**Background**

Our customer builds photoresist ashers and sells them through equipment dealers, whose technicians install and repair them on site. The asher needs a wafer loader transfer arm: a motor-driven arm that carries one 200 mm wafer at a time between two stations a quarter turn apart. The host machine does all lifting.

**Goals**

- Carry a wafer and its blade, 125 g together, centred 150 mm from the middle of the blade's mounting face.
- Turn 90 degrees between the stations within 2 s.
- At either station, move the blade at least 300 mm end to end within 3 s, without changing its heading. The path may curve.
- Return to a taught position within 0.5 mm.
- Stay put when the supply is cut.
- Survive a 20 N sideways push on the wrist.
- Handle 60 wafers an hour, round the clock.
- Let a technician tilt the arm by 0.5 degrees either way, and level the blade, with hand tools.

**Constraints**

- It bolts to a level host plate, wafer side up, by four M10 bolts at 165.1 x 185.6 mm.
- Room: 230 x 250 mm in plan on the drive side, 215 mm below the mounting face and 100 mm above it to the blade's face. Loose cable tails don't count.
- Mass: 4.5 kg at most, so that one person can hold it in place.
- Blade: two M4 screws 16 mm apart, and two 3 mm dowels 20 mm apart at right angles to them. A flat blade and its wafer must clear the arm.
- Clean air at atmospheric pressure. Wearing parts of the drives must be screened from the wafer.
- Supply: 24 V DC, 12 W rated for the motors. The host holds amplifiers and emergency stop, and offers a 10 V reference and 5 V.
- 100 arms a year, from a precision machine shop that works in small batches. No dies or moulds will be made, and two fitters do all assembly.

# The design

"Drive side" is below the host plate in service, "wafer side" above it. Levels count from the flange's drive face, positive toward the motors.

**What the arm has to resist**

1. *Load cases.* The payload is small: 1.25 N at 150 mm tilts the blade's seat with 0.19 N m. The 20 N push sizes the drives' safety. With the wrist 178 mm out it puts 3.6 N m on the reach, and at 200 mm it puts 4 N m on the turn. Precision is the other hard case: 0.5 mm at 200 mm is only 0.14 degrees.

**Keeping the blade's heading**

2. *A parallelogram on a turret.* A slide with 300 mm of stroke needs a still longer rail, which turns with the arm and rubs at wafer height. Two folding links with belts would give a straight path, which nobody asks for, and put belts beside the wafer. Two parallel links need only pins and shielded bearings. They are 177.8 mm long and 29.5 mm apart, and a 140 degree swing moves the blade 2 x 177.8 x sin 70 = 334 mm.

3. *Link section.* The main link is 12 mm wide, 16 mm thick at its root and 6.5 mm at the wrist. Hung at the wrist, the payload would bend a link 6.5 mm thick throughout by 0.12 mm (FL³/3EI), and one of 16 mm by 0.01 mm. The thick root also gives the shaft clamp its length. The thin end leaves room for the wrist's bearings on both sides.

4. *A raised blade seat.* The blade's face lies at level -90, and the turret's highest screw head at -86.45. A flat blade therefore clears the turret by 3.5 mm.

**Two motions on one axis**

5. *Hollow turret shaft.* The 10 mm reach shaft runs through an 11 mm bore, so both motors stay on the drive side. Two 6902 bearings, 58.5 mm apart, carry the turret. One sits in the deck, the other in a cross block on two cheeks.

6. *Crank and rocker for the turn.* A small planetary gearhead has about a degree of play, which geared 1:1 to the turret is 3.5 mm at the blade. A 15.4 mm crank and 22 mm lever turn the turret 90 degrees for 162.7 degrees of crank. At the stations the turret moves only 0.18 and 0.25 as far as the crank, so errors shrink and starts are gentle.
   - Torque: 0.7 N m rated, less 0.25 for the brake and 0.11 for the spring, leaves 0.34 at the crank. At mid-stroke, with a ratio of 0.7, the turret gets 0.34 / 0.7 = 0.49 N m. With 0.2 s ramps the turret speeds up by 8 rad/s² at most, for which an allowance of 0.03 kg m² needs 0.24.
   - Overload: the 4 N m push asks 4 x 0.25 = 1.0 N m of the crank at a station. In mid-stroke it would ask 2.8, and the coupling slips at 1.1.

7. *Worm for the reach.* A planetary drive would need its own brake on the turret. A 36:1 worm should hold by itself, and it lays its motor flat. The gearmotor's 0.12 N m x 36 x 0.4 efficiency gives 1.7 N m, rated at 1.5. Moving 0.02 kg m² to 60 degrees/s in 0.2 s takes 0.1, and the spring 0.13. The wheel slips on its hub at 3.5 N m, which is 20 N at the wrist.

8. *A skewed housing.* The worm housing sits 17.5 degrees round from the turret block. Without this skew, its motor foot would hit the turn coupling at the end of the quarter turn.

**Finding the same place again**

9. *Springs and sensors.* A torsion spring on each axis keeps bushes or gear teeth on one flank. Each drive has a potentiometer behind a 98:52 gear pair with a split pinion. Between its buffers the crank turns 178.7 degrees, so the potentiometer turns 337 of its 345 degree track. Two optical switches on each drive mark the ends.

10. *Keys in the clamps.* Turret block and worm housing are slit and clamped on the turret shaft. A 2 mm key in each brings the heading back after a repair, and the crank may run 7.5 and 6.5 degrees past its stations to teach out the rest.

11. *Stops.* Headed pins in urethane sleeves end both motions. The head is a hard stop 0.5 mm behind the sleeve's surface.

**Levelling on site**

12. *Deck on jacks.* Shims would mean unbolting the arm for each trial. Instead the deck stands 6 mm above the flange on four M8 x 1 jacks, at 164 x 101.6 mm. Half a degree over 164 mm needs 0.7 mm either way, and the jacks have 1 mm inward and more outward. Three screws level the blade seat against disc springs.

**Material, cables**

13. *Aluminium 6061-T6 for the structure.* Flange and deck hold about 480 cm³; in steel they alone would weigh 3.8 kg. Shafts and turned pins are stainless steel 303, and the springs' arbors acetal.

14. *No wire crosses the links.* The turn harness is clipped to the cross block and flange. The reach harness hangs in a free loop that takes up the quarter turn. All ends in three plugs.

**Making 100 a year**

- Plates, links, blocks and housing: milled from stock. Bearing seats that must agree come from one set-up, so they open toward one side.
- Shafts and pins: turned, with ground journals.
- Flags and clutch plate: laser cut. Sensor gears: hobbed.
- Springs: coiled from wire and stress relieved.
- Bought: gearmotors, worm and wheel, brake, couplings, bearings, bushes, split pinions, potentiometers, switches, plugs and fasteners.

**Assembly and service**

1. Fit bearings, dowels and jacks in the deck. Stand both shafts in it, then lower crank, link and lever on as one group.
2. Close with the bridge of cross block, stops and cheeks. Add the turn sensor unit and flange.
3. Clamp on the turret block with its guide link, and lay the main link in its throat.
4. Set the worm housing on the turn spring, wind it through the preload, key and clamp it. Fit the crank brake.
5. Pass the reach shaft through with wheel and clutch, wind and screw down the cover, and clamp the main link.
6. Screw in the worm, shim and cap it, then add both motors and the reach sensors.
7. Close the wrist, level the seat, wire, and teach both stations.

For service the worm screws out past the wheel, and each sensor unit comes off whole.

**Check against the brief**

- Payload 125 g: met; bending and twist of the main link lower the wafer's middle by an estimated 0.1 mm. Sag from bearing play is to be tested.
- Quarter turn in 2 s: met, 162.7/120 = 1.4 s plus 0.2 for ramps.
- 300 mm in 3 s, heading kept: met, 334 mm in 140/60 = 2.3 s plus 0.2 for ramps. The path is an arc.
- 0.5 mm repeatability: to be tested. At the main link it equals 0.09% of the potentiometer's track, which is the tightest demand here.
- Holding without supply: met for the turn, 0.25 N m against 0.11. To be tested for the reach: the worm's 4.8 degree lead locks only while friction stays above about 0.08.
- 20 N push: open. In mid-stroke the turn's coupling passes 1.1 N m to a gearhead that bears 1.0 at peak, so it must be set lower. Then to be tested, since it rests on both slip settings.
- 60 wafers an hour round the clock: pace met, two turns and four strokes take 13 of 60 s. Life is to be tested on brake, bushes and the free cable loop, and that of the motors' brushes asked of their maker.
- Tilt of 0.5 degrees and blade levelling: met. The jacks need 0.7 of 1 mm, the blade seat 0.35 of its 0.5 mm gap.
- Bolts and blade pattern: met, 165.1 x 185.6, 16 and 20 mm.
- Room: met, about 205 x 223 of 230 x 250 mm in plan, 192 of 215 mm below and 90 of 100 mm above.
- Mass: met, 3.8 to 4 of 4.5 kg, to be confirmed on the scales.
- Blade clearance: met, 3.5 mm, less 1.8 for half a degree of blade levelling over 210 mm.
- Cleanliness: open. Gears and brake lie under the deck, but the gap round it is open, and 6.5 mm of the flange's window shows on two sides. Cover strips must be added there, and particles are to be tested.
- Supply: met, two 6 W motors. At both current limits, 0.25 and 0.5 A, they briefly draw 18 W; the buyer must be asked whether the host bears that.
- 100 a year without dies or moulds: met. The two fitters' hours are to be worked out.

One hazard stays open. The crank brake is sized for upright axes. On a bench with the flange on edge, the arm's weight can turn the turret, so it must be propped. A lock for the turret must be added before release.

design.py (build123d, millimetres) builds the pieces and their assembly, and ends with product, the parts list, where each made piece names the folder of its shop programs. Its other words: bodies: what moves as one, the first standing still; joins: how the copies of a body hold; joints: a tree, each at 0 in the pose drawn; loops: pins that close a linkage; couples: gears, screws, belts and cables; springs: their two ends; cables: drawn only; order: each copy with the way it comes from, and how far; show: about six seconds of the product at work; stands: false if it is held, hung or bolted down; mounted: what a wall, door or bench holds; part_of: the larger machine; yearly: how many are made in a year; spec: the ratings, loads, sizes and flows of such a product; drives: what moves each axis; tools: tool points with their payload; tolerances: datums, sizes and fits that matter, by piece. Part 1 of 4:

FILE: design.py
"""Wafer loader transfer arm: a parallelogram arm on a quarter-turn turret, on a levelled deck behind a flange."""

from dataclasses import dataclass
from functools import cache
from math import acos, asin, atan2, cos, degrees, dist, hypot, pi, radians, sin, sqrt, tan

from build123d import *


# Sizes across the flange are as seen from the drive side. A level is a height over the flange's drive face.
# The flange stands upright on its edge here; in service it lies level, links above and drives below

PITCH = {2: 0.4, 2.5: 0.45, 3: 0.5, 4: 0.7, 5: 0.8}
CLEAR = {2: 2.4, 2.5: 2.9, 3: 3.4, 4: 4.5, 5: 5.5}
CLOSE_M3 = 3.2
CAP_HEAD = {2: (3.8, 1.5), 2.5: (4.5, 2), 3: (5.5, 2.5), 4: (7, 3), 5: (8.5, 4)}  # ISO 4762: head, key
SUNK_HEAD = {3: (6.72, 2), 4: (8.96, 2.5)}  # ISO 10642: head, key
BUTTON_HEAD = {2.5: (4.7, 1.4, 1.5), 3: (5.7, 1.65, 2), 4: (7.6, 2.2, 2.5)}  # ISO 7380: head, height, key
WASHER = {3: (3.2, 7, 0.5), 4: (4.3, 9, 0.8), 5: (5.3, 10, 1)}  # ISO 7089
LOCK_WASHER = {3: (3.1, 6.2, 0.8), 4: (4.1, 7.6, 0.9)}  # DIN 127
RETAINER_WASHER, END_WASHER, JACK_WASHER = (3.2, 9, 0.8), (3.2, 12, 1.5), (4.3, 12, 1.6)  # ISO 7093, plain, DIN 7349
LEAD_IN, CENTRE_D = 0.3, 1.8
SLIP, PRESS = 0.02, 0.02
RING_PRESS, JOURNAL_PRESS = 0.015, 0.01  # a pressed ring's seat is the middle of N7, its journal the middle of m5
FLAT = 0.5  # depth of the flats that screws bear on
SMALL_WAVE, LARGE_WAVE, SHIM = (10.5, 12.8, 1), (21.5, 27.7, 2), (13, 15.8, 0.5)  # behind outer rings, as fitted
B6902, B698, B688, B725, B695, B685 = (15, 28, 7), (8, 19, 6), (8, 16, 5), (5, 16, 5), (5, 13, 4), (5, 11, 5)  # ISO 15: bore, outside, width
LIP_695 = 11.6  # the bore of a lip that stops a 695's outer ring

# Axes
AXIS_X, AXIS_Y = 13, 135.5
CRANK_OFFSET = 44.5
LINK_LENGTH, LINK_SPACING = 177.8, 29.5
LINK_ANGLE, SKEW = 197.5, 17.5
CRANK_R, CRANK_ANGLE, CRANK_SWEEP = 15.4, 188, 162.7  # at its stations the turret moves 0.18 and 0.25 as far as the crank
CRANK_TEACH = (7.5, 6.5)  # past each station: 1.05 and 1.1 degrees of the turret, to teach out what keys and linkage scatter
LEVER_R, LEVER_ANGLE = 22, 140
REACH_SWEEP = 140

# Stops: a headed pin just past each end of both axes. Its head shuts a urethane sleeve in, and is the hard stop 0.5 behind it
STOP_D, STOP_HEAD, BUFFER_D, BUFFER_BORE = 4, (6, 1), 7, 3.96
CRANK_OVERRUN, CRANK_BUFFER_L, CRANK_STOP_SUNK = 1, 4, 5  # the wiper stays on its track
# The heads stop the main link 1.2 and 2 degrees past its ends; it would meet the guide link at 1.6, and its ramp the wrist at 3.2
REACH_OVERRUN, REACH_STOP_X, REACH_BUFFER_L = (0.4, 0.5), (38, 19), 10

# Flange
FLANGE_W, FLANGE_H, FLANGE_T = 190.5, 211, 12
FLANGE_EDGE, WINDOW_EDGE = 0.4, 0.6
BOLT_D, BOLT_INSET = 10.5, 12.7
WINDOW_W, WINDOW_H, WINDOW_R = 153, 127, 6.5
PAD_H, PAD_RUN_OUT = 2, 5
TOP_PAD, SIDE_PAD = 28, 147.5
TOP_NOTCH, SIDE_NOTCH = (33.5, 57), (153.5, 176.5)
NOTCH_R = 1.6
NOTCH_HOLE_PITCH = 12.7
TIE_MOUNT, TIE_MOUNT_H, TOP_MOUNT_X, SIDE_MOUNT_Y = 12.7, 3.4, 82, 203.8

# Deck and its levelling jacks
DECK_W, DECK_H, DECK_T, DECK_Y, DECK_LEVEL = 176, 114, 12, 123.5, -30
JACK_PITCH = (164, 101.6)
JACK_AF, JACK_HEX, JACK_LENGTH = 10, 5, 17
JACK_THREAD, JACK_THREAD_PITCH, JACK_RELIEF = 8, 1, (6.6, 2)

# Bridge: two cheeks and the cross block
BLOCK_W, BRIDGE_H, BLOCK_T, BLOCK_LEVEL = 102, 41, 19, 33.5
CHEEK_T, RIGHT_CHEEK_L, LEFT_CHEEK_L = 6, 71.5, 75
ROOT_SCREW_Y, ROOT_DOWEL_Y = 15, 6
RIGHT_SCREWS_Y, RIGHT_DOWELS_Y = (-12.5, 12.5), (-4, 4)
LEFT_SCREWS_Y, LEFT_DOWELS_Y = (-13, 2), (-5.5, 14)
DOWEL_D, DOWEL_L, DOWEL_SUNK, DOWEL_SLIP = 3, 8, 5, 0.05

# Turn motor and its bracket, from the crank's axis
BRACKET_T, BRACKET_LEVEL, BRACKET_L = 9.5, 37, 60
BRACKET_LEFT, BRACKET_RIGHT, BRACKET_FOOT, BRACKET_FOOT_L, BRACKET_R = -25.5, 6.5, 25, 17.5, 5.5
BRACKET_SCREWS_X, BRACKET_SCREW_INSET, PLATE_SCREWS_X = (-20.7, 19.3), 5.5, (-20.5, 2)
BRACKET_DOWELS_X, PLATE_DOWELS_X = (-15, 13.5), (-15.3, -3.2)
MOTOR_PLATE_T, MOTOR_PLATE_BOTTOM, MOTOR_PLATE_RIGHT, MOTOR_PLATE_SLOPE = 6, -17, 12.7, (8, 20)
GEARHEAD_D, GEARHEAD_L, GEARHEAD_SUNK, ADAPTER_L = 22, 25.5, 0.8, 14.3
GEARHEAD_PILOT, GEARHEAD_PCD = (12, 2), 17
STAKE_D, STAKE_DEPTH, STAKE_Z, STAKE_ANGLE = 2, 0.4, 2.5, 75  # four dimples fix the gearhead's ring to its front flange
MOTOR_D, MOTOR_L, BELL_L = 24, 36, 3
MOTOR_SHAFT_D, TURN_SHAFT_L = 5, 17
CAP_D, CAP_L, CAP_BORE, CAP_PCD, CAP_ANGLE = 23.5, 11, 9.5, 17, 65
CAP_NOTCH_D, CAP_NOTCH_DEPTH, CAP_SINK = 8, 1.8, (4.3, 5.5)
TERMINAL_ANGLE, SHRINK_D, SHRINK_L = 38, 3.2, 16
# The turn's coupling slips at 1.1 N m, just over the gearhead's peak; the potentiometer is behind it and keeps its count
SLIP_COUPLING_D, SLIP_COUPLING_L, SLIP_COUPLING_LEVEL, SLIP_HUB_L, SLIP_SCREW_AT = 22, 32, 62.5, 8, (4, 6)

# A friction brake of 0.25 N m, always on, holds the crank wherever it stops, against 0.11 N m at most from the turn spring.
# It needs no supply, and keeps the crank from floating in the gearhead's backlash. In service no weight bears on this axis
BRAKE_D, BRAKE_SUNK, BRAKE_ROOM, BRAKE_FLANGE_T, BRAKE_SCREW_PITCH, BRAKE_EAR_R = 20, 7, 0.5, 2, 27, 3.5
BRAKE_SLEEVE_D, BRAKE_COLLAR, BRAKE_FLOAT = 8, (12, 6), 0.3

# Crank and rocker
TURN_LINK_T, TURN_LINK_LEVEL, FORK_PLAY = 6.5, 21.5, 0.2
TURN_LINK_APEX, TURN_LINK_KNEE, TURN_LINK_ARCH = (26.6, 18.8, 2), (12.5, 14.5, 2.5), (15.3, -2.4, -10.3)
EYE_R, PIN_D, BUSH_D, BUSH_L = 4.8, 4, 6, 7  # the bushes stand proud, and keep the link off its forks
CRANK_T, CRANK_LEVEL, CRANK_HUB_R, CRANK_FORK, CRANK_BOSS = 14.5, 17.5, 8, 6.5, 1
LEVER_T, LEVER_LEVEL, LEVER_HUB_R, LEVER_EYE_R = 19, 13, 12.5, 5.5
LEVER_FORK, LEVER_FORK_ANGLE, LEVER_BOSS, LEVER_SCREWS_Z = 11.8, 20, (10, 6), (5.5, 13.5)
CRANK_KEY, LEVER_KEY, KEY_ROOM = (2, 10, 1.2), (3, 16, 1.8), 0.2  # DIN 6885 A: width and height, length, depth in the shaft

# Shafts
CRANK_SHAFT_D, CRANK_COLLAR_D, CRANK_SHAFT_LEVEL, CRANK_SHAFT_END = 8, 10, -23, 72
SHOULDER_D, SHOULDER_L = 7, 0.5  # bears on the inner ring of a 695 alone
TURRET_SHAFT_D = 19
LEVER_COLLAR = (22, 3)
SLEEVE_BORE, SLEEVE_OUTSIDE = 15.05, 18  # bears on the inner ring of a 6902 alone
TURRET_SHAFT_BORE, TURRET_SHAFT_LEVEL, TURRET_SHAFT_END = 11, -49, 68.5
REACH_SHAFT_D, REACH_SHAFT_END = 10, 106.2
TURRET_KEYS, CRANK_FLATS = 0, CRANK_ANGLE + 90  # the way that each shaft's keys and flats face

# Turret block and worm housing are slit, and each is clamped on the turret shaft by an M5 screw at 5 N m, which holds 10 N m.
# A key clocks each; their seats and the lever's lie in one line, and are milled in one set-up
HUB_KEY, OPEN_KEYSEAT_L = (2, 10, 1.2), 14  # DIN 6885 A; the housing's seat runs out at the shaft's end
KEYWAY_PLACE = 0.04  # of block and lever: with the keys' play and the linkage, the heading scatters 1 degree at worst
PINCH_Y, PINCH_HEAD_X, PINCH_THREAD_X, PINCH_SINK_D = -11.2, -10, (5, 17), 9
TURRET_PINCH_Z, TURRET_SLIT, TURRET_SAW = 43, 1.5, (63, 64)  # the saw's diameter and the height of its axis
HOUSING_PINCH_Z, HOUSING_SLIT, HOUSING_JAW_Z = 5.5, 3, (11, 12)

# A torsion spring on each axis keeps its bushes or teeth on one flank, toward the pose as drawn: 0.10 to 0.17 N m on the turret
# (840 MPa at most), 0.07 to 0.13 N m on the reach shaft (1020 MPa). Wire, mean diameter, coils, pitch, degrees of preload
TURN_SPRING, REACH_SPRING = (1.3, 32.5, 6.25, 1.45, 130), (1.1, 28.5, 6.5, 1.2, 150)
# Each is wound round a loose acetal arbor, 0.8 to 0.9 under its tightest bore, which keeps it off its pocket's wall
TURN_ARBOR_D, REACH_ARBOR_D, REACH_ARBOR_BORE, ARBOR_PLAY = 29, 25, 21, 0.2
SPRING_BEND, SPRING_LEG, SPRING_GAP, SPRING_PLAY = 1.5, 2, 0.2, 0.1  # bend radius in wires
TURN_SPRING_POCKET, TURN_SPRING_ANGLE, REACH_SPRING_TIP = (37, 8.5), 150, (9.6, 2)

# Turret block
TURRET_X, TURRET_Y, TURRET_T, TURRET_LEVEL = (-41, 28), (-17, 34), 53, -84
THROAT_Z, THROAT_ROOF = (10, 33), 21.5
TURRET_STEP_X, TURRET_STEP = -16, 3
RETAINER_GAP = 3  # from a bearing's outside to the screws that keep it in

# Links and wrist
LINK_T, LINK_LEVEL, ROOT_T = 6.5, -59.5, 16
MAIN_R, MAIN_INNER, MAIN_BLEND_R, MAIN_BLEND, MAIN_RAMP = 11.5, -0.5, 8, 20, 138
MAIN_BOSS_R, MAIN_BOSS_H = 10.5, 1
TAIL_L, TAIL_R, CLAMP_X, CLAMP_SINK, SLIT = 17, 3, -11.5, 2, 1  # the clamp's screw and slit
GUIDE_EYE_R, GUIDE_EDGES, GUIDE_BLEND_R = 6, (-12.4, -3.4), 4
RIGGING_HOLE, RIGGING_AT = 3.4, (-4.5, -6.5)
PIN_COLLAR, PIN_LEVEL = (9, 2), -47
PIN_FLOAT, SHOULDER_SCREW_HOLE = 0.5, 8  # the main link alone sets the wrist's height
WRIST_PLATE_T, WRIST_PLATE_LEVEL = 4.5, -51.5
WRIST_TOP, WRIST_WAIST, WRIST_NOSE, WRIST_WAIST_R = (21.75, 8.3), (28.5, -16.5), (12.5, -32.7), 5
WRIST_BODY_T, WRIST_FOOT_T, WRIST_BODY_TOP = 21.5, 10.5, 13.5
WRIST_FOOT_EDGE, WRIST_BULGE_R, WRIST_FOOT_R = -12.6, 8.3, 3.2
SEAT_Y, SEAT_WELL = -16.5, (14, 7)
WRIST_SCREW_AT, WRIST_DOWEL_AT, REST_SCREW_AT = (16.75, -18.7), (22.25, -16.5), (25.5, 10.3)
LEVELLING_AT, LEVELLING_HOLE = [(-10.2, -14.7), (10.2, -14.7), (0, -27.3)], 4.8
# The seat lifts blade and wafer 3.5 over the turret's highest screw. Disc springs draw it onto its levelling screws with 325 N,
# so it is levelled without slackening anything; two dowels keep its heading, and the rest screws steady its wing
SEAT_D, SEAT_T, SEAT_LEVEL, SEAT_WING_T, SEAT_WING_TIP = 27, 16.5, -90, 3, (24.5, 9.3, 2.7)
SEAT_SOCKET, SEAT_DOWEL_AT, SEAT_STUD = (3.2, 1), (9.5, -22), (32, 7)  # the stud's length, and its depth in the seat
SEAT_SPRING, SEAT_SPRINGS, SEAT_NUT = (5.2, 10, 0.56), 3, (8, 4.7, 7.5, 6.2)  # DIN 2093 as fitted, ISO 7040
BLADE_PITCH, BLADE_DOWEL_PITCH, WAFER_OVERHANG = 16, 20, 150  # the blade's two M4 screws and two 3 mm dowels, and its reach

# Worm drive, in the skewed frame of its housing
HOUSING_T, HOUSING_LEVEL, HOUSING_R, HOUSING_RIGHT = 37, 55, 23.5, 36
COLUMN_LEFT, COLUMN_RELIEF, FOOT_Y, FOOT_LEFT, FOOT_RELIEF, FOOT_CHAMFER = 16.5, 10, (-59.5, -51), 3, 2, 2
WORM_LEVEL = 76
WORM_MODULE, WORM_PITCH_D, WHEEL_TEETH, WHEEL_FACE, WORM_BACKLASH = 0.8, 9.6, 36, 6, 0.08
WORM_CENTRES, WORM_THREAD_L, WORM_SPAN, WORM_BOTTOM = 19.25, 16, 26, -31
WORM_HUB_D, WORM_PIN_D, WHEEL_D = 8, 2, 31.2
WHEEL_BORE, NOSE_D, WHEEL_POCKET = 15, 10.4, (32, 23)
# The worm locks itself, so the wheel slips on its hub. The nut is set to a measured slip of 3.5 N m (20 N at the wrist):
# 410 MPa on the wheel's flanks and 240 N along the worm. The clutch plate is keyed, so nothing drags on spring or nut
HUB_FLANGE, HUB_SEAT_L, HUB_THREAD, HUB_THREAD_PITCH, HUB_THREAD_L, HUB_RUN_OUT = (23, 3), 7.8, 12, 1, 8.2, 1
HUB_FLATS, CLUTCH_PLATE_D, CLUTCH_PLATE_T, CLUTCH_PLATE_PLAY = 12.2, 25, 2, 0.2
HUB_PIN, DISC_SPRING, CLUTCH_NUT = (2.5, 14), (12.2, 23, 1.55), (18, 6)  # ISO 8750, DIN 2093 as fitted, ISO 8675
COUPLING_D, COUPLING_L, COUPLING_SCREW = 13, 23, 3
REACH_COUPLING_Y, ACCESS_D = -45.7, 5.5
WORM_CAP_LEFT, WORM_CAP_SCREWS, REACH_CLIP_AT = 10, [(31.5, 14.5), (15.5, 32.3)], (32, 29)
COVER_T, COVER_SPIGOT, COVER_PCD = 4, 3, 39
EAR_OUTER, EAR_INNER, EAR_TOP, EAR_CHAMFER, EAR_ROOT = 24.5, 11.3, 51.5, 6.5, 26
SPUR_HEAD_D, SPUR_HEAD_L = 32, 19.5
SPUR_HEAD_PILOT, SPUR_HEAD_PCD, SPUR_HEAD_GRIP, REACH_MOTOR_L, REACH_SHAFT_L = (14, 2), 28, 11.5, 33, 21.5
SHIELD_W, SHIELD_L, SHIELD_FRONT, SHIELD_BACK, SHIELD_CHAMFER, SHIELD_SLIT = 33.5, 37.5, 36, 16, 11, 3
SHIELD_SCREW_Y, SHIELD_SCREW_INSET, SHIELD_SINK = 27.5, 7.5, (8, 5)

# Sensor unit, one on each drive; heights from the face that it stands on
GEAR_MODULE, GEAR_TEETH, PINION_TEETH, GEAR_BACKLASH, GEAR_FACE = 0.4, 98, 52, 0.04, 3
GEAR_NOSE_L, GEAR_HUB, GEAR_SPIGOT_L, PINION_HUB = 2.3, (14, 4.2), 1.1, (9, 5.5)
FLAG_T, FLAG_R, FLAG_BODY_R, FLAG_WEB_R, FLAG_SLOT_R, FLAG_SLOT, FLAG_SCREW_ANGLE = 1, 26.5, 11, 19, 15, 28, 14
# A flag's rim, as (radius, angle)
REACH_FLAG_RIM = [(FLAG_R, 137), (FLAG_R, 175), (13, 175), (13, 212), (24.5, 212), (FLAG_R, 248), (FLAG_R, 262), (FLAG_WEB_R, 320), (FLAG_BODY_R, 340), (FLAG_BODY_R, 137)]
TURN_FLAG_RIM = [(FLAG_R, 140), (FLAG_R, 175), (FLAG_WEB_R, 175), (FLAG_WEB_R, 218), (FLAG_R, 218), (FLAG_R, 237), (FLAG_BODY_R, 237), (FLAG_BODY_R, 56), (15.5, 67), (16.5, 82)]
REACH_FLAG_SLOT_ANGLE = 294
TURN_UNIT_ANGLE = 195  # both its screws lie clear of the cross block, and it slides out sideways with its switches
SPACER_D, SPACER_L, SPACER_X = 6, 17, 20
CARRIER_T, CARRIER_X, CARRIER_BOTTOM, CARRIER_SHOULDER, CARRIER_TOP = 4, 23.3, 5.6, 37.5, (11.3, 48.5)
POT_FLANGE_D, POT_PILOT_D, POT_STEP, POT_D, POT_L = 33.3, 30, 1.6, 32.6, 14  # synchro size 13
POT_SHAFT_D, POT_SHAFT_L, POT_FLAT = 3, 14.5, 0.25
POT_LUG_ANGLE, POT_LUG_Z, POT_LUG_R = 20, 5, 18.5
CLEAT_D, CLEAT_H, CLEAT_R, CLEAT_BITE = 7.5, 2.6, 19.3, 0.04
SWITCH_Y, SWITCH_SCREW_PITCH, SWITCH_W, SWITCH_TAB, SWITCH_GAP = 14, 10, 6.4, 2, 3
SWITCH_X, SWITCH_SLOT_X, SWITCH_Z = (18.6, 27), 25.4, (5.5, 16.8)

# Harness
WIRE_D, CORE_D, JACKET_D, TWIST = 1.2, 2.2, 4, 24
SENSOR_PLUG_WAYS, REACH_PLUG_WAYS, MOTOR_PLUG_WAYS, PLUG_PITCH, PLUG_L = (4, 3), (5, 3), (3, 2), 5, 25  # housings for 0.093 inch pins
TIE_W, TIE_T, TIE_HEAD = 2.6, 0.9, 4.2
CLIP_BORE, CLIP_W, CLIP_T, CLIP_REACH, REACH_CLIP_ANGLE = 7, 9.5, 1, 10.5, 15  # each clip squeezes its bundle
TURN_CLIP_AT = (-44, 47.5)  # x and level, under the cross block
FLANGE_CLIP_AT = (-71.5, 45)  # the turn harness's second anchor, outside the turret's swing


def polar(r, angle, x=0, y=0):
    return x + r * cos(radians(angle)), y + r * sin(radians(angle))


DECK_FACE = DECK_LEVEL + DECK_T
BRIDGE_X = AXIS_X - CRANK_OFFSET / 2
CHEEK_X = (BLOCK_W + CHEEK_T) / 2
CHEEK_SCREW_Z = BLOCK_LEVEL + BLOCK_T / 2 - DECK_FACE
CRANK_PIN, LEVER_PIN = polar(CRANK_R, CRANK_ANGLE, -CRANK_OFFSET), polar(LEVER_R, LEVER_ANGLE)
TURN_LINK_L = dist(CRANK_PIN, LEVER_PIN)
TURN_LINK_ANGLE = degrees(atan2(LEVER_PIN[1] - CRANK_PIN[1], LEVER_PIN[0] - CRANK_PIN[0]))
CRANK_RANGE = (-CRANK_SWEEP - CRANK_TEACH[1], CRANK_TEACH[0])
LEVER_BOSS_ANGLE = TURRET_KEYS - LEVER_ANGLE - LEVER_FORK_ANGLE
BLOCK_FACE = BLOCK_LEVEL + BLOCK_T
BRAKE_SCREW_Z = BRAKE_FLANGE_T + BRAKE_FLOAT + BRAKE_COLLAR[1] / 2
MOTOR_PLATE_TOP = BRIDGE_H / 2 + BRACKET_T
MOTOR_PLATE_LEVEL = BRACKET_LEVEL + BRACKET_L
GEARHEAD_LEVEL = MOTOR_PLATE_LEVEL + MOTOR_PLATE_T - GEARHEAD_SUNK
BELL_Z = GEARHEAD_L + ADAPTER_L + MOTOR_L
WORM_Z = WORM_LEVEL - HOUSING_LEVEL
WORM_HELIX = degrees(asin(WORM_MODULE / WORM_PITCH_D))
WORM_LEAD = round(pi * WORM_MODULE / cos(radians(WORM_HELIX)), 3)
WORM_CAP_Y = WORM_SPAN / 2 + B725[2] + SHIM[2]
WHEEL_LEVEL = WORM_LEVEL - WHEEL_FACE / 2
HUB_LEVEL = WHEEL_LEVEL - HUB_FLANGE[1]
HUB_PIN_LEVEL = WORM_LEVEL
CLUTCH_LEVEL = WHEEL_LEVEL + WHEEL_FACE
COVER_LEVEL = HOUSING_LEVEL + HOUSING_T
COVER_FACE = COVER_LEVEL + COVER_T
GEAR_Z = GEAR_NOSE_L + GEAR_HUB[1]
FLAG_Z = GEAR_Z + GEAR_FACE
POT_Y = GEAR_MODULE * (GEAR_TEETH + PINION_TEETH) / 2
POT_Z = SPACER_L + CARRIER_T
SEAT_FLOOR, SEAT_BACK = WRIST_PLATE_LEVEL - SEAT_WELL[1], SEAT_LEVEL + SEAT_T
JAW_LEVEL = TURRET_LEVEL + THROAT_Z[1]
ROOT_LEVEL = LINK_LEVEL + LINK_T - ROOT_T
TURRET_SLEEVE_L, HOUSING_SLEEVE_L = DECK_FACE - B6902[2] - TURRET_LEVEL - TURRET_T, HOUSING_LEVEL - BLOCK_LEVEL - B6902[2]
TURN_ARBOR_L = HOUSING_LEVEL - BLOCK_FACE + TURN_SPRING_POCKET[1] - ARBOR_PLAY
REACH_ARBOR_L = COVER_LEVEL - COVER_SPIGOT - CLUTCH_LEVEL - CLUTCH_PLATE_T - ARBOR_PLAY
TURN_ARBOR_BORE, REACH_ARBOR_RECESS = SLEEVE_OUTSIDE + ARBOR_PLAY, (DISC_SPRING[1] + ARBOR_PLAY, DISC_SPRING[2] + ARBOR_PLAY)

UP, DOWN, RIGHT, LEFT, TOP, BOTTOM = (0, 0, 1), (0, 0, -1), (1, 0, 0), (-1, 0, 0), (0, 1, 0), (0, -1, 0)


@dataclass
class Holes:
    """Like holes in one face. way points out of it, at lists the mouths, mouth is the countersink's diameter."""

    kind: str  # drill, tap, ream, flat (a counterbore) or seat (flat-bottomed and bored)
    way: tuple
    at: list
    d: float
    depth: float
    through: bool = False
    mouth: float = 0
    fine: float = 0

    @property
    def pitch(self):
        return self.fine or PITCH[self.d]

    @property
    def pilot(self):
        """Diameter and full depth of the drill that goes first."""
        if self.kind == "tap":
            return round(self.d - self.pitch, 2), self.depth + 3 * self.pitch
        if self.kind == "ream":
            return round(self.d - 0.2, 1), self.depth + 1
        return self.d, self.depth

    @property
    def countersink(self):
        return self.mouth or (self.d + 2 * LEAD_IN if self.kind in ("ream", "seat") else 0)

    def places(self, lift=0):
        return [Plane(Vector(p) + Vector(self.way) * lift, z_dir=self.way).location for p in self.at]


def at_z(z, points):
    return [(x, y, z) for x, y in points]


def both_sides(point):
    return [(-point[0], point[1]), point]


def mirrored(right_half):
    """A whole outline from its right half, which runs upward."""
    return [*right_half, *[(-p[0], *p[1:]) for p in reversed(right_half)]]


def ring_of(count, r, first, x=0, y=0):
    return [polar(r, first + 360 * k / count, x, y) for k in range(count)]


def set_screw_hole(d, outside, bore, levels, angle=0):
    """Tapped from the radius outside into a bore on the z axis."""
    depth = round(outside - sqrt(bore**2 - d**2) / 2, 1) + 0.1
    return Holes("tap", (*polar(1, angle), 0), [(*polar(outside, angle), z) for z in levels], d, depth, through=True)


def spacer_points(angle, x=0, y=0):
    return [tuple(Vector(turned(p, angle)) + Vector(x, y))[:2] for p in both_sides((SPACER_X, POT_Y))]


def pinch_holes(left, z):
    """For the screw that clamps a hub on the turret shaft. It enters at x = left."""
    start, end = PINCH_THREAD_X
    return {
        "clamp screw head": Holes("flat", LEFT, [(left, PINCH_Y, z)], PINCH_SINK_D, PINCH_HEAD_X - left),
        "clamp screw": Holes("flat", LEFT, [(left, PINCH_Y, z)], CLEAR[5], start - left),
        "clamp thread": Holes("tap", LEFT, [(start, PINCH_Y, z)], 5, end - start),
    }


def turned(point, angle):
    return tuple(Vector(point).rotate(Axis.Z, angle))[:2]


def crank_stop(hub_y, side, angle):
    """The middle of the buffer that this flank of the crank meets, when the crank stands at angle."""
    hub, eye = Vector(0, hub_y), Vector(CRANK_R, 0)
    normal = degrees(atan2(-hub_y, CRANK_R) + side * acos((CRANK_HUB_R - EYE_R) / (eye - hub).length))
    return turned((hub + eye) / 2 + Vector(polar((CRANK_HUB_R + EYE_R + BUFFER_D) / 2, normal)), angle)


def spring_leg(spring, angle, end):
    """Where the upright leg of a spring stands, if its coils begin at angle. end: 0 the lower, 1 the upper."""
    wire, d, coils = spring[:3]
    return turned((d / 2, (1 - 2 * end) * SPRING_BEND * wire), angle - 360 * coils * end)


def leg_hole(spring, way, mouth):
    wire = spring[0]
    return Holes("drill", way, [mouth], wire + SPRING_PLAY, round(wire + SPRING_LEG + 0.5, 1), mouth=round(2.2 * wire, 1))


CRANK_STOPS = [crank_stop(CRANK_BOSS, 1, CRANK_ANGLE + CRANK_RANGE[1] + CRANK_OVERRUN), crank_stop(0, -1, CRANK_ANGLE + CRANK_RANGE[0] - CRANK_OVERRUN)]
REACH_STOPS = [turned((REACH_STOP_X[0], MAIN_INNER - BUFFER_D / 2), LINK_ANGLE - REACH_OVERRUN[0]), turned((REACH_STOP_X[1], MAIN_R + BUFFER_D / 2), LINK_ANGLE + REACH_SWEEP + REACH_OVERRUN[1])]
REACH_SPRING_ANGLE = LINK_ANGLE + 90 - SKEW
JACK_POINTS = [(i * JACK_PITCH[0] / 2, j * JACK_PITCH[1] / 2) for j in (1, -1) for i in (-1, 1)]
FLANGE_HOLES = {
    "host bolts": Holes("drill", UP, [(i * (FLANGE_W / 2 - BOLT_INSET), y, FLANGE_T) for i in (-1, 1) for y in (BOLT_INSET, FLANGE_H - BOLT_INSET)], BOLT_D, FLANGE_T, True, BOLT_D + 0.8),
    "jack lock screws": Holes("tap", UP, [(x, DECK_Y + y, FLANGE_T) for x, y in JACK_POINTS], 4, FLANGE_T, True, 5),
    "clip screw": Holes("tap", UP, [(*FLANGE_CLIP_AT, FLANGE_T)], 4, FLANGE_T, True),
    "top notch": Holes("tap", TOP, [(sum(TOP_NOTCH) / 2 + i * NOTCH_HOLE_PITCH / 2, FLANGE_H, FLANGE_T / 2) for i in (-1, 1)], 3, 7, mouth=4),
    "side notch": Holes("tap", RIGHT, [(FLANGE_W / 2, sum(SIDE_NOTCH) / 2 + i * NOTCH_HOLE_PITCH / 2, FLANGE_T / 2) for i in (-1, 1)], 3, 6, mouth=4),
}
DECK_AXIS, DECK_CRANK = (AXIS_X, AXIS_Y - DECK_Y), (AXIS_X - CRANK_OFFSET, AXIS_Y - DECK_Y)
CHEEK_SCREW_POINTS, CHEEK_DOWEL_POINTS = ([(BRIDGE_X + i * CHEEK_X, DECK_AXIS[1] + j * y) for i in (-1, 1) for j in (-1, 1)] for y in (ROOT_SCREW_Y, ROOT_DOWEL_Y))
DECK_HOLES = {
    "turret shaft": Holes("flat", UP, [(*DECK_AXIS, DECK_T)], 23, DECK_T, True),
    "turret bearing": Holes("seat", UP, [(*DECK_AXIS, DECK_T)], B6902[1] - RING_PRESS, B6902[2]),
    "crank bearing relief": Holes("flat", UP, [(*DECK_CRANK, DECK_T)], 9, DECK_FACE - CRANK_SHAFT_LEVEL + 1),
    "crank bearing": Holes("seat", UP, [(*DECK_CRANK, DECK_T)], B695[1] - RING_PRESS, DECK_FACE - CRANK_SHAFT_LEVEL),
    "jacks": Holes("tap", UP, at_z(DECK_T, JACK_POINTS), JACK_THREAD, DECK_T, True, fine=JACK_THREAD_PITCH),
    "dowels": Holes("ream", UP, at_z(DECK_T, CHEEK_DOWEL_POINTS), DOWEL_D - PRESS, DOWEL_SUNK),
    "carrier screws": Holes("tap", UP, at_z(DECK_T, spacer_points(TURN_UNIT_ANGLE, *DECK_CRANK)), 3, 6),
    "cheek screws": Holes("drill", DOWN, at_z(0, CHEEK_SCREW_POINTS), CLEAR[3], DECK_T, True),
    "cheek screw heads": Holes("flat", DOWN, at_z(0, CHEEK_SCREW_POINTS), 6, 3.5),
}


def cheek_holes(side, screws, dowels):
    """A cheek stands on z = 0 with its outer face toward side times x."""
    return {
        "cross block screws": Holes("drill", (side, 0, 0), [(side * CHEEK_T / 2, y, CHEEK_SCREW_Z) for y in screws], CLEAR[4], CHEEK_T, True, SUNK_HEAD[4][0]),
        "cross block dowels": Holes("ream", (-side, 0, 0), [(-side * CHEEK_T / 2, y, CHEEK_SCREW_Z) for y in dowels], DOWEL_D + DOWEL_SLIP, DOWEL_L - DOWEL_SUNK + 0.3),
        "deck screws": Holes("tap", DOWN, [(0, j * ROOT_SCREW_Y, 0) for j in (-1, 1)], 3, 8.5),
        "deck dowels": Holes("ream", DOWN, [(0, j * ROOT_DOWEL_Y, 0) for j in (-1, 1)], DOWEL_D + DOWEL_SLIP, DOWEL_L - DOWEL_SUNK + 1),
    }


RIGHT_CHEEK_HOLES, LEFT_CHEEK_HOLES = cheek_holes(1, RIGHT_SCREWS_Y, RIGHT_DOWELS_Y), cheek_holes(-1, LEFT_SCREWS_Y, LEFT_DOWELS_Y)
CROSS_BLOCK_HOLES = {
    "turret shaft": Holes("flat", DOWN, [(CRANK_OFFSET / 2, 0, 0)], 21, BLOCK_T, True),
    "turret bearing": Holes("seat", DOWN, [(CRANK_OFFSET / 2, 0, 0)], B6902[1] + SLIP, B6902[2] + LARGE_WAVE[2]),
    "crank shaft": Holes("drill", DOWN, [(-CRANK_OFFSET / 2, 0, 0)], 9, BLOCK_T, True),
    "crank bearing": Holes("seat", DOWN, [(-CRANK_OFFSET / 2, 0, 0)], B695[1] + SLIP, B695[2] + SMALL_WAVE[2]),
    "stops": Holes("ream", DOWN, [(x - CRANK_OFFSET / 2, y, 0) for x, y in CRANK_STOPS], STOP_D - PRESS, CRANK_STOP_SUNK),
    "brake pocket": Holes("flat", UP, [(-CRANK_OFFSET / 2, 0, BLOCK_T)], BRAKE_D + BRAKE_ROOM, BRAKE_SUNK + BRAKE_ROOM),
    "brake screws": Holes("tap", UP, at_z(BLOCK_T, ring_of(2, BRAKE_SCREW_PITCH / 2, 0, -CRANK_OFFSET / 2)), 3, 7),
    "spring pocket": Holes("flat", UP, [(CRANK_OFFSET / 2, 0, BLOCK_T)], *TURN_SPRING_POCKET),
    "spring leg": leg_hole(TURN_SPRING, UP, tuple(Vector(spring_leg(TURN_SPRING, TURN_SPRING_ANGLE, 0)) + Vector(CRANK_OFFSET / 2, 0, BLOCK_T - TURN_SPRING_POCKET[1]))),
    "bracket dowels": Holes("ream", TOP, [(x - CRANK_OFFSET / 2, BRIDGE_H / 2, BRACKET_LEVEL + BRACKET_SCREW_INSET - BLOCK_LEVEL) for x in BRACKET_DOWELS_X], DOWEL_D - PRESS, DOWEL_SUNK),
    "bracket screws": Holes("tap", TOP, [(x - CRANK_OFFSET / 2, BRIDGE_H / 2, BRACKET_LEVEL + BRACKET_SCREW_INSET - BLOCK_LEVEL) for x in BRACKET_SCREWS_X], 4, 10.5),
    "clip screw": Holes("tap", BOTTOM, [(TURN_CLIP_AT[0] - BRIDGE_X, -BRIDGE_H / 2, TURN_CLIP_AT[1] - BLOCK_LEVEL)], 4, 8.5),
    "right cheek screws": Holes("tap", RIGHT, [(BLOCK_W / 2, y, BLOCK_T / 2) for y in RIGHT_SCREWS_Y], 4, 9.5),
    "right cheek dowels": Holes("ream", RIGHT, [(BLOCK_W / 2, y, BLOCK_T / 2) for y in RIGHT_DOWELS_Y], DOWEL_D - PRESS, DOWEL_SUNK),
    "left cheek screws": Holes("tap", LEFT, [(-BLOCK_W / 2, y, BLOCK_T / 2) for y in LEFT_SCREWS_Y], 4, 9.5),
    "left cheek dowels": Holes("ream", LEFT, [(-BLOCK_W / 2, y, BLOCK_T / 2) for y in LEFT_DOWELS_Y], DOWEL_D - PRESS, DOWEL_SUNK),
}
BRACKET_HOLES = {
    "cross block screws": Holes("drill", UP, [(x, -BRACKET_SCREW_INSET, BRACKET_T) for x in BRACKET_SCREWS_X], CLEAR[4], BRACKET_T, True),
    "motor plate screws": Holes("tap", BOTTOM, [(x, -BRACKET_L, BRACKET_T / 2) for x in PLATE_SCREWS_X], 4, 10),
    "cross block dowels": Holes("ream", DOWN, [(x, -BRACKET_SCREW_INSET, 0) for x in BRACKET_DOWELS_X], DOWEL_D + DOWEL_SLIP, DOWEL_L - DOWEL_SUNK + 1),
    "motor plate dowels": Holes("ream", BOTTOM, [(x, -BRACKET_L, BRACKET_T / 2) for x in PLATE_DOWELS_X], DOWEL_D - PRESS, DOWEL_SUNK),
}
GEARHEAD_POINTS = ring_of(4, GEARHEAD_PCD / 2, 45)
MOTOR_PLATE_HOLES = {
    "gearhead pilot": Holes("ream", UP, [(0, 0, MOTOR_PLATE_T)], GEARHEAD_PILOT[0], MOTOR_PLATE_T, True, GEARHEAD_PILOT[0] + 2 * (GEARHEAD_SUNK + LEAD_IN)),
    "gearhead screws": Holes("drill", UP, at_z(MOTOR_PLATE_T, GEARHEAD_POINTS), CLEAR[2], MOTOR_PLATE_T, True),
    "bracket screws": Holes("drill", UP, [(x, MOTOR_PLATE_TOP - BRACKET_T / 2, MOTOR_PLATE_T) for x in PLATE_SCREWS_X], CLEAR[4], MOTOR_PLATE_T, True),
    "gearhead face": Holes("flat", UP, [(0, 0, MOTOR_PLATE_T)], GEARHEAD_D + 1, GEARHEAD_SUNK),
    "bracket dowels": Holes("ream", DOWN, [(x, MOTOR_PLATE_TOP - BRACKET_T / 2, 0) for x in PLATE_DOWELS_X], DOWEL_D + DOWEL_SLIP, DOWEL_L - DOWEL_SUNK + 0.3),
}
CAP_POINTS, CAP_NOTCH_POINTS = ring_of(2, CAP_PCD / 2, 0), [polar(MOTOR_D / 2, i * TERMINAL_ANGLE) for i in (-1, 1)]
CAP_HOLES = {
    "screws": Holes("drill", UP, at_z(CAP_L, CAP_POINTS), CLEAR[2], CAP_L, True),
    "screw heads": Holes("flat", UP, at_z(CAP_L, CAP_POINTS), *CAP_SINK),
}
CRANK_HOLES = {
    "shaft": Holes("ream", UP, [(0, 0, CRANK_T)], CRANK_SHAFT_D, CRANK_T, True),
    "pin": Holes("ream", UP, [(CRANK_R, 0, CRANK_T)], PIN_D - PRESS, CRANK_T, True),
    "set screw": set_screw_hole(4, CRANK_HUB_R + CRANK_BOSS, CRANK_SHAFT_D, [CRANK_T / 2], CRANK_FLATS - CRANK_ANGLE),
}
LEVER_EYE = polar(LEVER_R, -LEVER_FORK_ANGLE)
LEVER_HOLES = {
    "shaft": Holes("seat", UP, [(0, 0, LEVER_T)], TURRET_SHAFT_D, LEVER_T, True),
    "pin": Holes("ream", UP, [(*LEVER_EYE, LEVER_T)], PIN_D - PRESS, LEVER_T, True),
    "set screws": set_screw_hole(4, sum(LEVER_BOSS), TURRET_SHAFT_D, LEVER_SCREWS_Z, LEVER_BOSS_ANGLE),
}
TURN_LINK_HOLES = {"bushes": Holes("ream", UP, [(0, 0, TURN_LINK_T), (TURN_LINK_L, 0, TURN_LINK_T)], BUSH_D, TURN_LINK_T, True)}
RETAINER_POINTS = [*ring_of(2, B698[1] / 2 + RETAINER_GAP, 90), *ring_of(2, B695[1] / 2 + RETAINER_GAP, 90, -LINK_SPACING)]
TURRET_HOLES = {
    "turret shaft": Holes("seat", DOWN, [(0, 0, 0)], B6902[0], TURRET_T, True),
    "arm bearing lip": Holes("flat", DOWN, [(0, 0, 0)], 16, THROAT_Z[0] + 1),
    "arm bearing": Holes("seat", DOWN, [(0, 0, 0)], B698[1] - RING_PRESS, B698[2]),
    "guide bearing": Holes("seat", DOWN, [(-LINK_SPACING, 0, 0)], B695[1] - RING_PRESS, B695[2]),
    "guide bearing lip": Holes("drill", DOWN, [(-LINK_SPACING, 0, 0)], LIP_695, THROAT_Z[1]),  # the smaller shoulder bearing passes through it, and its point leads that in
    "shoulder bearing": Holes("seat", DOWN, [(-LINK_SPACING, 0, 0)], B685[1] - RING_PRESS, THROAT_Z[1] + B685[2]),
    "shoulder screw": Holes("flat", DOWN, [(-LINK_SPACING, 0, 0)], SHOULDER_SCREW_HOLE, TURRET_T, True),
    "retainer screws": Holes("tap", DOWN, at_z(0, RETAINER_POINTS), 3, THROAT_Z[0], True),
    "stops": Holes("ream", DOWN, at_z(0, REACH_STOPS), STOP_D - PRESS, THROAT_Z[0], True),
    **pinch_holes(TURRET_X[0], TURRET_PINCH_Z),
}
MAIN_LINK_HOLES = {
    "reach shaft": Holes("ream", UP, [(0, 0, ROOT_T)], B698[0], ROOT_T, True),
    "wrist pin": Holes("ream", UP, [(LINK_LENGTH, 0, ROOT_T + MAIN_BOSS_H)], SHOULDER_D, LINK_T + MAIN_BOSS_H, True),
    "rigging hole": Holes("drill", UP, [(LINK_LENGTH + RIGGING_AT[0], RIGGING_AT[1], ROOT_T + MAIN_BOSS_H)], RIGGING_HOLE, LINK_T + MAIN_BOSS_H, True),
    "clamp thread": Holes("tap", TOP, [(CLAMP_X, MAIN_R, ROOT_T / 2)], 4, 2 * MAIN_R, True),
    "clamp screw": Holes("flat", TOP, [(CLAMP_X, MAIN_R, ROOT_T / 2)], CLEAR[4], MAIN_R),
    "clamp screw head": Holes("flat", TOP, [(CLAMP_X, MAIN_R, ROOT_T / 2)], 7.5, CLAMP_SINK),
    "set screw": set_screw_hole(4, MAIN_R, B698[0], [ROOT_T / 2], 90),
}
GUIDE_LINK_HOLES = {
    "shoulder pin": Holes("ream", DOWN, [(0, 0, 0)], B685[0], JAW_LEVEL - LINK_LEVEL, True),
    "guide pin": Holes("ream", DOWN, [(LINK_LENGTH, 0, 0)], SHOULDER_D, LINK_T, True),
    "rigging hole": Holes("drill", DOWN, [(LINK_LENGTH + RIGGING_AT[0], RIGGING_AT[1], 0)], RIGGING_HOLE, LINK_T, True),
}
WRIST_PIVOTS = both_sides((LINK_SPACING / 2, 0))
WRIST_PLATE_HOLES = {
    "bearings": Holes("seat", UP, at_z(WRIST_PLATE_T, WRIST_PIVOTS), B695[1] - RING_PRESS, B695[2]),
    "bearing lips": Holes("flat", UP, at_z(WRIST_PLATE_T, WRIST_PIVOTS), LIP_695, WRIST_PLATE_T, True),
    "dowels": Holes("ream", UP, at_z(WRIST_PLATE_T, both_sides(WRIST_DOWEL_AT)), PIN_D + DOWEL_SLIP, WRIST_PLATE_T, True, PIN_D + 0.2),
    "seat nut": Holes("flat", UP, [(0, SEAT_Y, WRIST_PLATE_T)], SEAT_WELL[0], WRIST_PLATE_T, True),
    "levelling screws": Holes("drill", UP, at_z(WRIST_PLATE_T, LEVELLING_AT), LEVELLING_HOLE, WRIST_PLATE_T, True),
    "screws": Holes("drill", UP, at_z(WRIST_PLATE_T, both_sides(WRIST_SCREW_AT)), CLEAR[3], WRIST_PLATE_T, True),
    "screw heads": Holes("flat", UP, at_z(WRIST_PLATE_T, both_sides(WRIST_SCREW_AT)), 6, 2.8),
}
WRIST_ROOF_T = WRIST_BODY_T - WRIST_FOOT_T
WRIST_BODY_HOLES = {
    "bearing reliefs": Holes("flat", UP, at_z(WRIST_ROOF_T, WRIST_PIVOTS), 9, B695[2] + 0.7),
    "bearings": Holes("seat", UP, at_z(WRIST_ROOF_T, WRIST_PIVOTS), B695[1] - RING_PRESS, B695[2]),
    "seat stud": Holes("drill", UP, [(0, SEAT_Y, WRIST_BODY_T)], CLEAR[5], WRIST_BODY_T, True),
    "seat nut": Holes("flat", UP, [(0, SEAT_Y, WRIST_BODY_T)], *SEAT_WELL),
    "dowels": Holes("ream", UP, at_z(WRIST_BODY_T, both_sides(WRIST_DOWEL_AT)), PIN_D - PRESS, 6),
    "plate screws": Holes("tap", UP, at_z(WRIST_BODY_T, both_sides(WRIST_SCREW_AT)), 3, 9.8),
    "levelling screw shanks": Holes("drill", UP, at_z(WRIST_BODY_T, LEVELLING_AT), CLEAR[2.5], 13.5),
    "rest screws": Holes("tap", DOWN, at_z(0, both_sides(REST_SCREW_AT)), 3, WRIST_ROOF_T, True),
    "seat dowels": Holes("ream", DOWN, at_z(0, both_sides(SEAT_DOWEL_AT)), DOWEL_D - PRESS, DOWEL_SUNK),
    "levelling screws": Holes("tap", DOWN, at_z(0, LEVELLING_AT), 2.5, 8, True),
}
SEAT_HOLES = {
    "stud": Holes("tap", UP, [(0, SEAT_Y, SEAT_T)], 5, SEAT_STUD[1] + 1.5),
    "dowels": Holes("ream", UP, at_z(SEAT_T, both_sides(SEAT_DOWEL_AT)), DOWEL_D + 0.03, DOWEL_L - DOWEL_SUNK + 0.5),
    "levelling sockets": Holes("flat", UP, at_z(SEAT_T, LEVELLING_AT), *SEAT_SOCKET),
    "blade screws": Holes("tap", DOWN, at_z(0, ring_of(2, BLADE_PITCH / 2, 0, 0, SEAT_Y)), 4, 8),
    "blade dowels": Holes("ream", DOWN, at_z(0, ring_of(2, BLADE_DOWEL_PITCH / 2, 90, 0, SEAT_Y)), DOWEL_D, DOWEL_SUNK),
}
COVER_POINTS = ring_of(3, COVER_PCD / 2, 90)
SPUR_HEAD_POINTS = ring_of(2, SPUR_HEAD_PCD / 2, -45)

HOUSING_HOLES = {
    "worm shaft": Holes("drill", TOP, [(WORM_CENTRES, WORM_CAP_Y, WORM_Z)], 12, 2 * WORM_CAP_Y + 3),
    "worm bearings": Holes("seat", TOP, [(WORM_CENTRES, WORM_CAP_Y, WORM_Z)], B725[1] + SLIP, 2 * WORM_CAP_Y - SHIM[2]),
    "cap screws": Holes("tap", TOP, [(x, WORM_CAP_Y, z) for x, z in WORM_CAP_SCREWS], 3, 6),
    "clip screw": Holes("tap", TOP, [(REACH_CLIP_AT[0], WORM_CAP_Y, REACH_CLIP_AT[1])], 4, 9.5),
    "coupling": Holes("drill", BOTTOM, [(WORM_CENTRES, FOOT_Y[0], WORM_Z)], SPUR_HEAD_PILOT[0] + 0.1, -FOOT_Y[0] - WORM_CAP_Y - 3.5, mouth=SPUR_HEAD_PILOT[0] + 0.7),  # opens the column's inner side
    "gearhead screws": Holes("tap", BOTTOM, [(WORM_CENTRES + x, FOOT_Y[0], WORM_Z + z) for x, z in SPUR_HEAD_POINTS], 2, 5.5),
    "wheel pocket": Holes("seat", UP, [(0, 0, HOUSING_T)], *WHEEL_POCKET),
    "cover screws": Holes("tap", UP, at_z(HOUSING_T, COVER_POINTS), 3, 5),
    "turret shaft": Holes("seat", UP, [(0, 0, HOUSING_T)], B6902[0], HOUSING_T, True),
    "coupling access": Holes("drill", RIGHT, [(HOUSING_RIGHT, REACH_COUPLING_Y + y, WORM_Z) for y in (COUPLING_SCREW, COUPLING_L - COUPLING_SCREW)], ACCESS_D, 11, True),
    "spring leg": leg_hole(TURN_SPRING, DOWN, (*spring_leg(TURN_SPRING, TURN_SPRING_ANGLE - SKEW, 1), 0)),
    **pinch_holes(-HOUSING_R, HOUSING_PINCH_Z),
}
WORM_CAP_T = HOUSING_R - WORM_CAP_Y
WORM_CAP_HOLES = {
    "screws": Holes("drill", UP, [(x, -z, WORM_CAP_T) for x, z in WORM_CAP_SCREWS], CLEAR[3], WORM_CAP_T, True, SUNK_HEAD[3][0]),
    "clip screw": Holes("drill", DOWN, [(REACH_CLIP_AT[0], -REACH_CLIP_AT[1], 0)], CLEAR[4], WORM_CAP_T, True),
    "bearing relief": Holes("flat", DOWN, [(WORM_CENTRES, -WORM_Z, 0)], 12, 0.7),
}
COVER_HOLES = {
    "bearing lip": Holes("flat", UP, [(0, 0, COVER_T)], 13, COVER_T + COVER_SPIGOT, True),
    "bearing": Holes("seat", UP, [(0, 0, COVER_T)], B688[1] - RING_PRESS, B688[2]),
    "screws": Holes("drill", UP, at_z(COVER_T, COVER_POINTS), CLEAR[3], COVER_T, True, SUNK_HEAD[3][0]),
    "retainer screws": Holes("tap", UP, at_z(COVER_T, ring_of(2, B688[1] / 2 + RETAINER_GAP, 0)), 3, COVER_T + COVER_SPIGOT, True),
    "carrier screws": Holes("tap", UP, at_z(COVER_T, spacer_points(0)), 3, COVER_T, True),
    "spring leg": leg_hole(REACH_SPRING, DOWN, (*spring_leg(REACH_SPRING, REACH_SPRING_ANGLE, 1), -COVER_SPIGOT)),
}
SHIELD_POINTS = [(-SHIELD_W / 2, -SHIELD_SCREW_Y, z) for z in (SHIELD_SCREW_INSET, SHIELD_L - SHIELD_SCREW_INSET)]
SHIELD_HOLES = {
    "motor": Holes("seat", UP, [(0, 0, SHIELD_L)], MOTOR_D, SHIELD_L, True),
    "clamp screws": Holes("flat", LEFT, SHIELD_POINTS, CLEAR[4], SHIELD_W / 2),
    "clamp screw heads": Holes("flat", LEFT, SHIELD_POINTS, *SHIELD_SINK),
    "clamp threads": Holes("tap", RIGHT, [(-x, y, z) for x, y, z in SHIELD_POINTS], 4, (SHIELD_W - SHIELD_SLIT) / 2, True, 5),
}
CARRIER_HOLES = {
    "potentiometer": Holes("seat", UP, [(0, POT_Y, CARRIER_T)], POT_PILOT_D, CARRIER_T, True),
    "spacer screws": Holes("drill", UP, at_z(CARRIER_T, spacer_points(0)), CLOSE_M3, CARRIER_T, True),
    "cleat screws": Holes("tap", UP, at_z(CARRIER_T, ring_of(3, CLEAT_R, 30, 0, POT_Y)), 2.5, CARRIER_T, True),
    "right switch": Holes("tap", RIGHT, [(CARRIER_X, SWITCH_Y + i * SWITCH_SCREW_PITCH / 2, CARRIER_T / 2) for i in (-1, 1)], 2, 4.7),
    "left switch": Holes("tap", LEFT, [(-CARRIER_X, SWITCH_Y + i * SWITCH_SCREW_PITCH / 2, CARRIER_T / 2) for i in (-1, 1)], 2, 4.7),
}
GEAR_HOLES = {
    "flag screw": Holes("tap", UP, at_z(FLAG_Z, ring_of(4, FLAG_SLOT_R, FLAG_SCREW_ANGLE)), 2.5, GEAR_FACE, True),
    "set screw": set_screw_hole(2.5, GEAR_HUB[0] / 2, B688[0], [GEAR_NOSE_L + GEAR_HUB[1] / 2]),
}
PINION_HOLES = {"set screw": set_screw_hole(2.5, PINION_HUB[0] / 2, POT_SHAFT_D, [GEAR_FACE + PINION_HUB[1] / 2])}
# Wheel hub and worm are held by coiled spring pins, which take up what holes drilled apart don't agree in
HUB_HOLES = {"pin": Holes("drill", RIGHT, [(WHEEL_BORE / 2, 0, HUB_PIN_LEVEL - HUB_LEVEL)], HUB_PIN[0], WHEEL_BORE, True, HUB_PIN[0] + 2 * LEAD_IN)}

# Turned pieces from z = 0 up, as (diameter, length); flats as (diameter, middle, length) and keyseats as (diameter, middle, key), facing +x
JOURNAL = B695[0] - SLIP  # the small bearings slide on, and are fixed with retaining compound
GEAR_TOP = DECK_FACE + FLAG_Z + GEAR_SPIGOT_L
CRANK_SHAFT_STEPS = [
    (JOURNAL, B695[2]), (SHOULDER_D, SHOULDER_L), (CRANK_SHAFT_D - SLIP, GEAR_TOP - CRANK_SHAFT_LEVEL - B695[2] - SHOULDER_L), (CRANK_COLLAR_D, CRANK_LEVEL - GEAR_TOP),
    (CRANK_SHAFT_D - SLIP, BLOCK_LEVEL - SHOULDER_L - CRANK_LEVEL), (SHOULDER_D, SHOULDER_L), (JOURNAL, CRANK_SHAFT_END - BLOCK_LEVEL),
]
CRANK_SHAFT_FLATS = [(CRANK_SHAFT_D, DECK_FACE + GEAR_NOSE_L + GEAR_HUB[1] / 2 - CRANK_SHAFT_LEVEL, 6), (B695[0], BLOCK_FACE + BRAKE_SCREW_Z - CRANK_SHAFT_LEVEL, 5)]
CRANK_KEYSEAT = (CRANK_SHAFT_D, CRANK_LEVEL + CRANK_T / 2 - CRANK_SHAFT_LEVEL, CRANK_KEY)
TURRET_SHAFT_STEPS = [
    (B6902[0] - SLIP, DECK_FACE - B6902[2] - 1 - TURRET_SHAFT_LEVEL), (B6902[0] + JOURNAL_PRESS, B6902[2] + 1), (TURRET_SHAFT_D - SLIP, LEVER_LEVEL - LEVER_COLLAR[1] - DECK_FACE), LEVER_COLLAR,
    (TURRET_SHAFT_D - SLIP, BLOCK_LEVEL - LEVER_LEVEL), (B6902[0] + JOURNAL_PRESS, B6902[2] + 1), (B6902[0] - SLIP, TURRET_SHAFT_END - BLOCK_LEVEL - B6902[2] - 1),
]
TURRET_KEY_LEVEL, HOUSING_KEY_FOOT = TURRET_LEVEL + TURRET_PINCH_Z, HOUSING_LEVEL + 1.5
TURRET_KEYSEAT = (B6902[0], TURRET_KEY_LEVEL - TURRET_SHAFT_LEVEL, HUB_KEY)
HOUSING_KEYSEAT = (B6902[0], HOUSING_KEY_FOOT + OPEN_KEYSEAT_L / 2 - TURRET_SHAFT_LEVEL, (HUB_KEY[0], OPEN_KEYSEAT_L, HUB_KEY[2]))
LEVER_KEYSEAT = (TURRET_SHAFT_D, LEVER_LEVEL + LEVER_T / 2 - TURRET_SHAFT_LEVEL, LEVER_KEY)
REACH_SHAFT_STEPS = [(B698[0] - SLIP, ROOT_LEVEL + ROOT_T - TURRET_LEVEL), (REACH_SHAFT_D, HUB_LEVEL - ROOT_LEVEL - ROOT_T), (B688[0] - SLIP, REACH_SHAFT_END - HUB_LEVEL)]
REACH_SHAFT_FLATS = [(d, level - TURRET_LEVEL, 6) for d, level in ((B698[0], ROOT_LEVEL + ROOT_T / 2), (B688[0], COVER_FACE + GEAR_NOSE_L + GEAR_HUB[1] / 2))]
REACH_SHAFT_HOLES = {
    "end screw": Holes("tap", UP, [(0, 0, REACH_SHAFT_END - TURRET_LEVEL)], 3, 7.5, mouth=3.6),
    "hub pin": Holes("drill", RIGHT, [(B688[0] / 2, 0, HUB_PIN_LEVEL - TURRET_LEVEL)], HUB_PIN[0], B688[0], True, HUB_PIN[0] + 2 * LEAD_IN),
}
WORM_NECK = (WORM_SPAN - WORM_THREAD_L) / 2
WORM_SHAFT_STEPS = [(JOURNAL, -WORM_BOTTOM - WORM_SPAN / 2), (SHOULDER_D, WORM_NECK), (JOURNAL, WORM_THREAD_L + WORM_NECK + B725[2])]
WORM_FLATS = [(B725[0], REACH_COUPLING_Y + COUPLING_L - COUPLING_SCREW - WORM_BOTTOM, 6)]
WORM_PIN_Y = (WORM_THREAD_L + WORM_NECK) / 2
WORM_SHAFT_HOLES = {"worm pin": Holes("drill", RIGHT, [(B725[0] / 2, 0, WORM_PIN_Y - WORM_BOTTOM)], WORM_PIN_D, B725[0], True, WORM_PIN_D + 0.2)}
WORM_ROOT_D, WORM_ROOT_W = WORM_PITCH_D - 2.5 * WORM_MODULE, 0.55
WHEEL_THROAT_R, WHEEL_ROOT_R = WORM_PITCH_D / 2 - WORM_MODULE, WORM_PITCH_D / 2 + 1.2 * WORM_MODULE  # about the worm's axis
HUB_STEPS = [HUB_FLANGE, (WHEEL_BORE - SLIP, HUB_SEAT_L), (HUB_THREAD, HUB_THREAD_L), (NOSE_D, COVER_FACE - B688[2] - WHEEL_LEVEL - HUB_SEAT_L - HUB_THREAD_L)]
HUB_FLATS_Z = (HUB_FLANGE[1] + WHEEL_FACE - CLUTCH_PLATE_PLAY, HUB_FLANGE[1] + HUB_SEAT_L)
GEAR_STEPS = [(NOSE_D, GEAR_NOSE_L), GEAR_HUB, (GEAR_MODULE * (GEAR_TEETH + 2), GEAR_FACE), (NOSE_D, GEAR_SPIGOT_L)]
CRANK_STOP_STEPS, REACH_STOP_STEPS = ([(STOP_D, shank), STOP_HEAD] for shank in (CRANK_STOP_SUNK + CRANK_BUFFER_L, THROAT_Z[0] + REACH_BUFFER_L))
JACK_STEPS = [JACK_RELIEF, (JACK_THREAD, JACK_LENGTH - JACK_HEX - JACK_RELIEF[1])]

# The links' pins, from the far end: journal, shank, collar, the link's seat, journal
WRIST_PIN_LEVEL, COLLAR_LEVEL, PLATE_BEARING_LEVEL = WRIST_PLATE_LEVEL - WRIST_FOOT_T - B695[2], LINK_LEVEL - PIN_COLLAR[1], PIN_LEVEL - B695[2]
WRIST_PIN_STEPS = [(JOURNAL, B695[2]), (SHOULDER_D, COLLAR_LEVEL - WRIST_PIN_LEVEL - B695[2]), PIN_COLLAR, (SHOULDER_D + PRESS, PLATE_BEARING_LEVEL - LINK_LEVEL), (JOURNAL, B695[2])]
GUIDE_PIN_STEPS = [(JOURNAL, COLLAR_LEVEL - WRIST_PIN_LEVEL), PIN_COLLAR, (SHOULDER_D + PRESS, PLATE_BEARING_LEVEL - PIN_FLOAT - LINK_LEVEL), (JOURNAL, B695[2] + PIN_FLOAT)]
SHOULDER_PIN_END = JAW_LEVEL + B685[2] - PIN_FLOAT
SHOULDER_PIN_STEPS = [(JOURNAL, B695[2] + PIN_FLOAT), (SHOULDER_D, COLLAR_LEVEL - TURRET_LEVEL - B695[2] - PIN_FLOAT), PIN_COLLAR, (JOURNAL, SHOULDER_PIN_END - LINK_LEVEL)]
SHOULDER_PIN_HOLES = {"screw": Holes("tap", UP, [(0, 0, SHOULDER_PIN_END - TURRET_LEVEL)], 3, 6)}
WRIST_PIN_HOLES = {"plug": Holes("tap", UP, [(0, 0, PIN_LEVEL - WRIST_PIN_LEVEL)], 3, 4)}
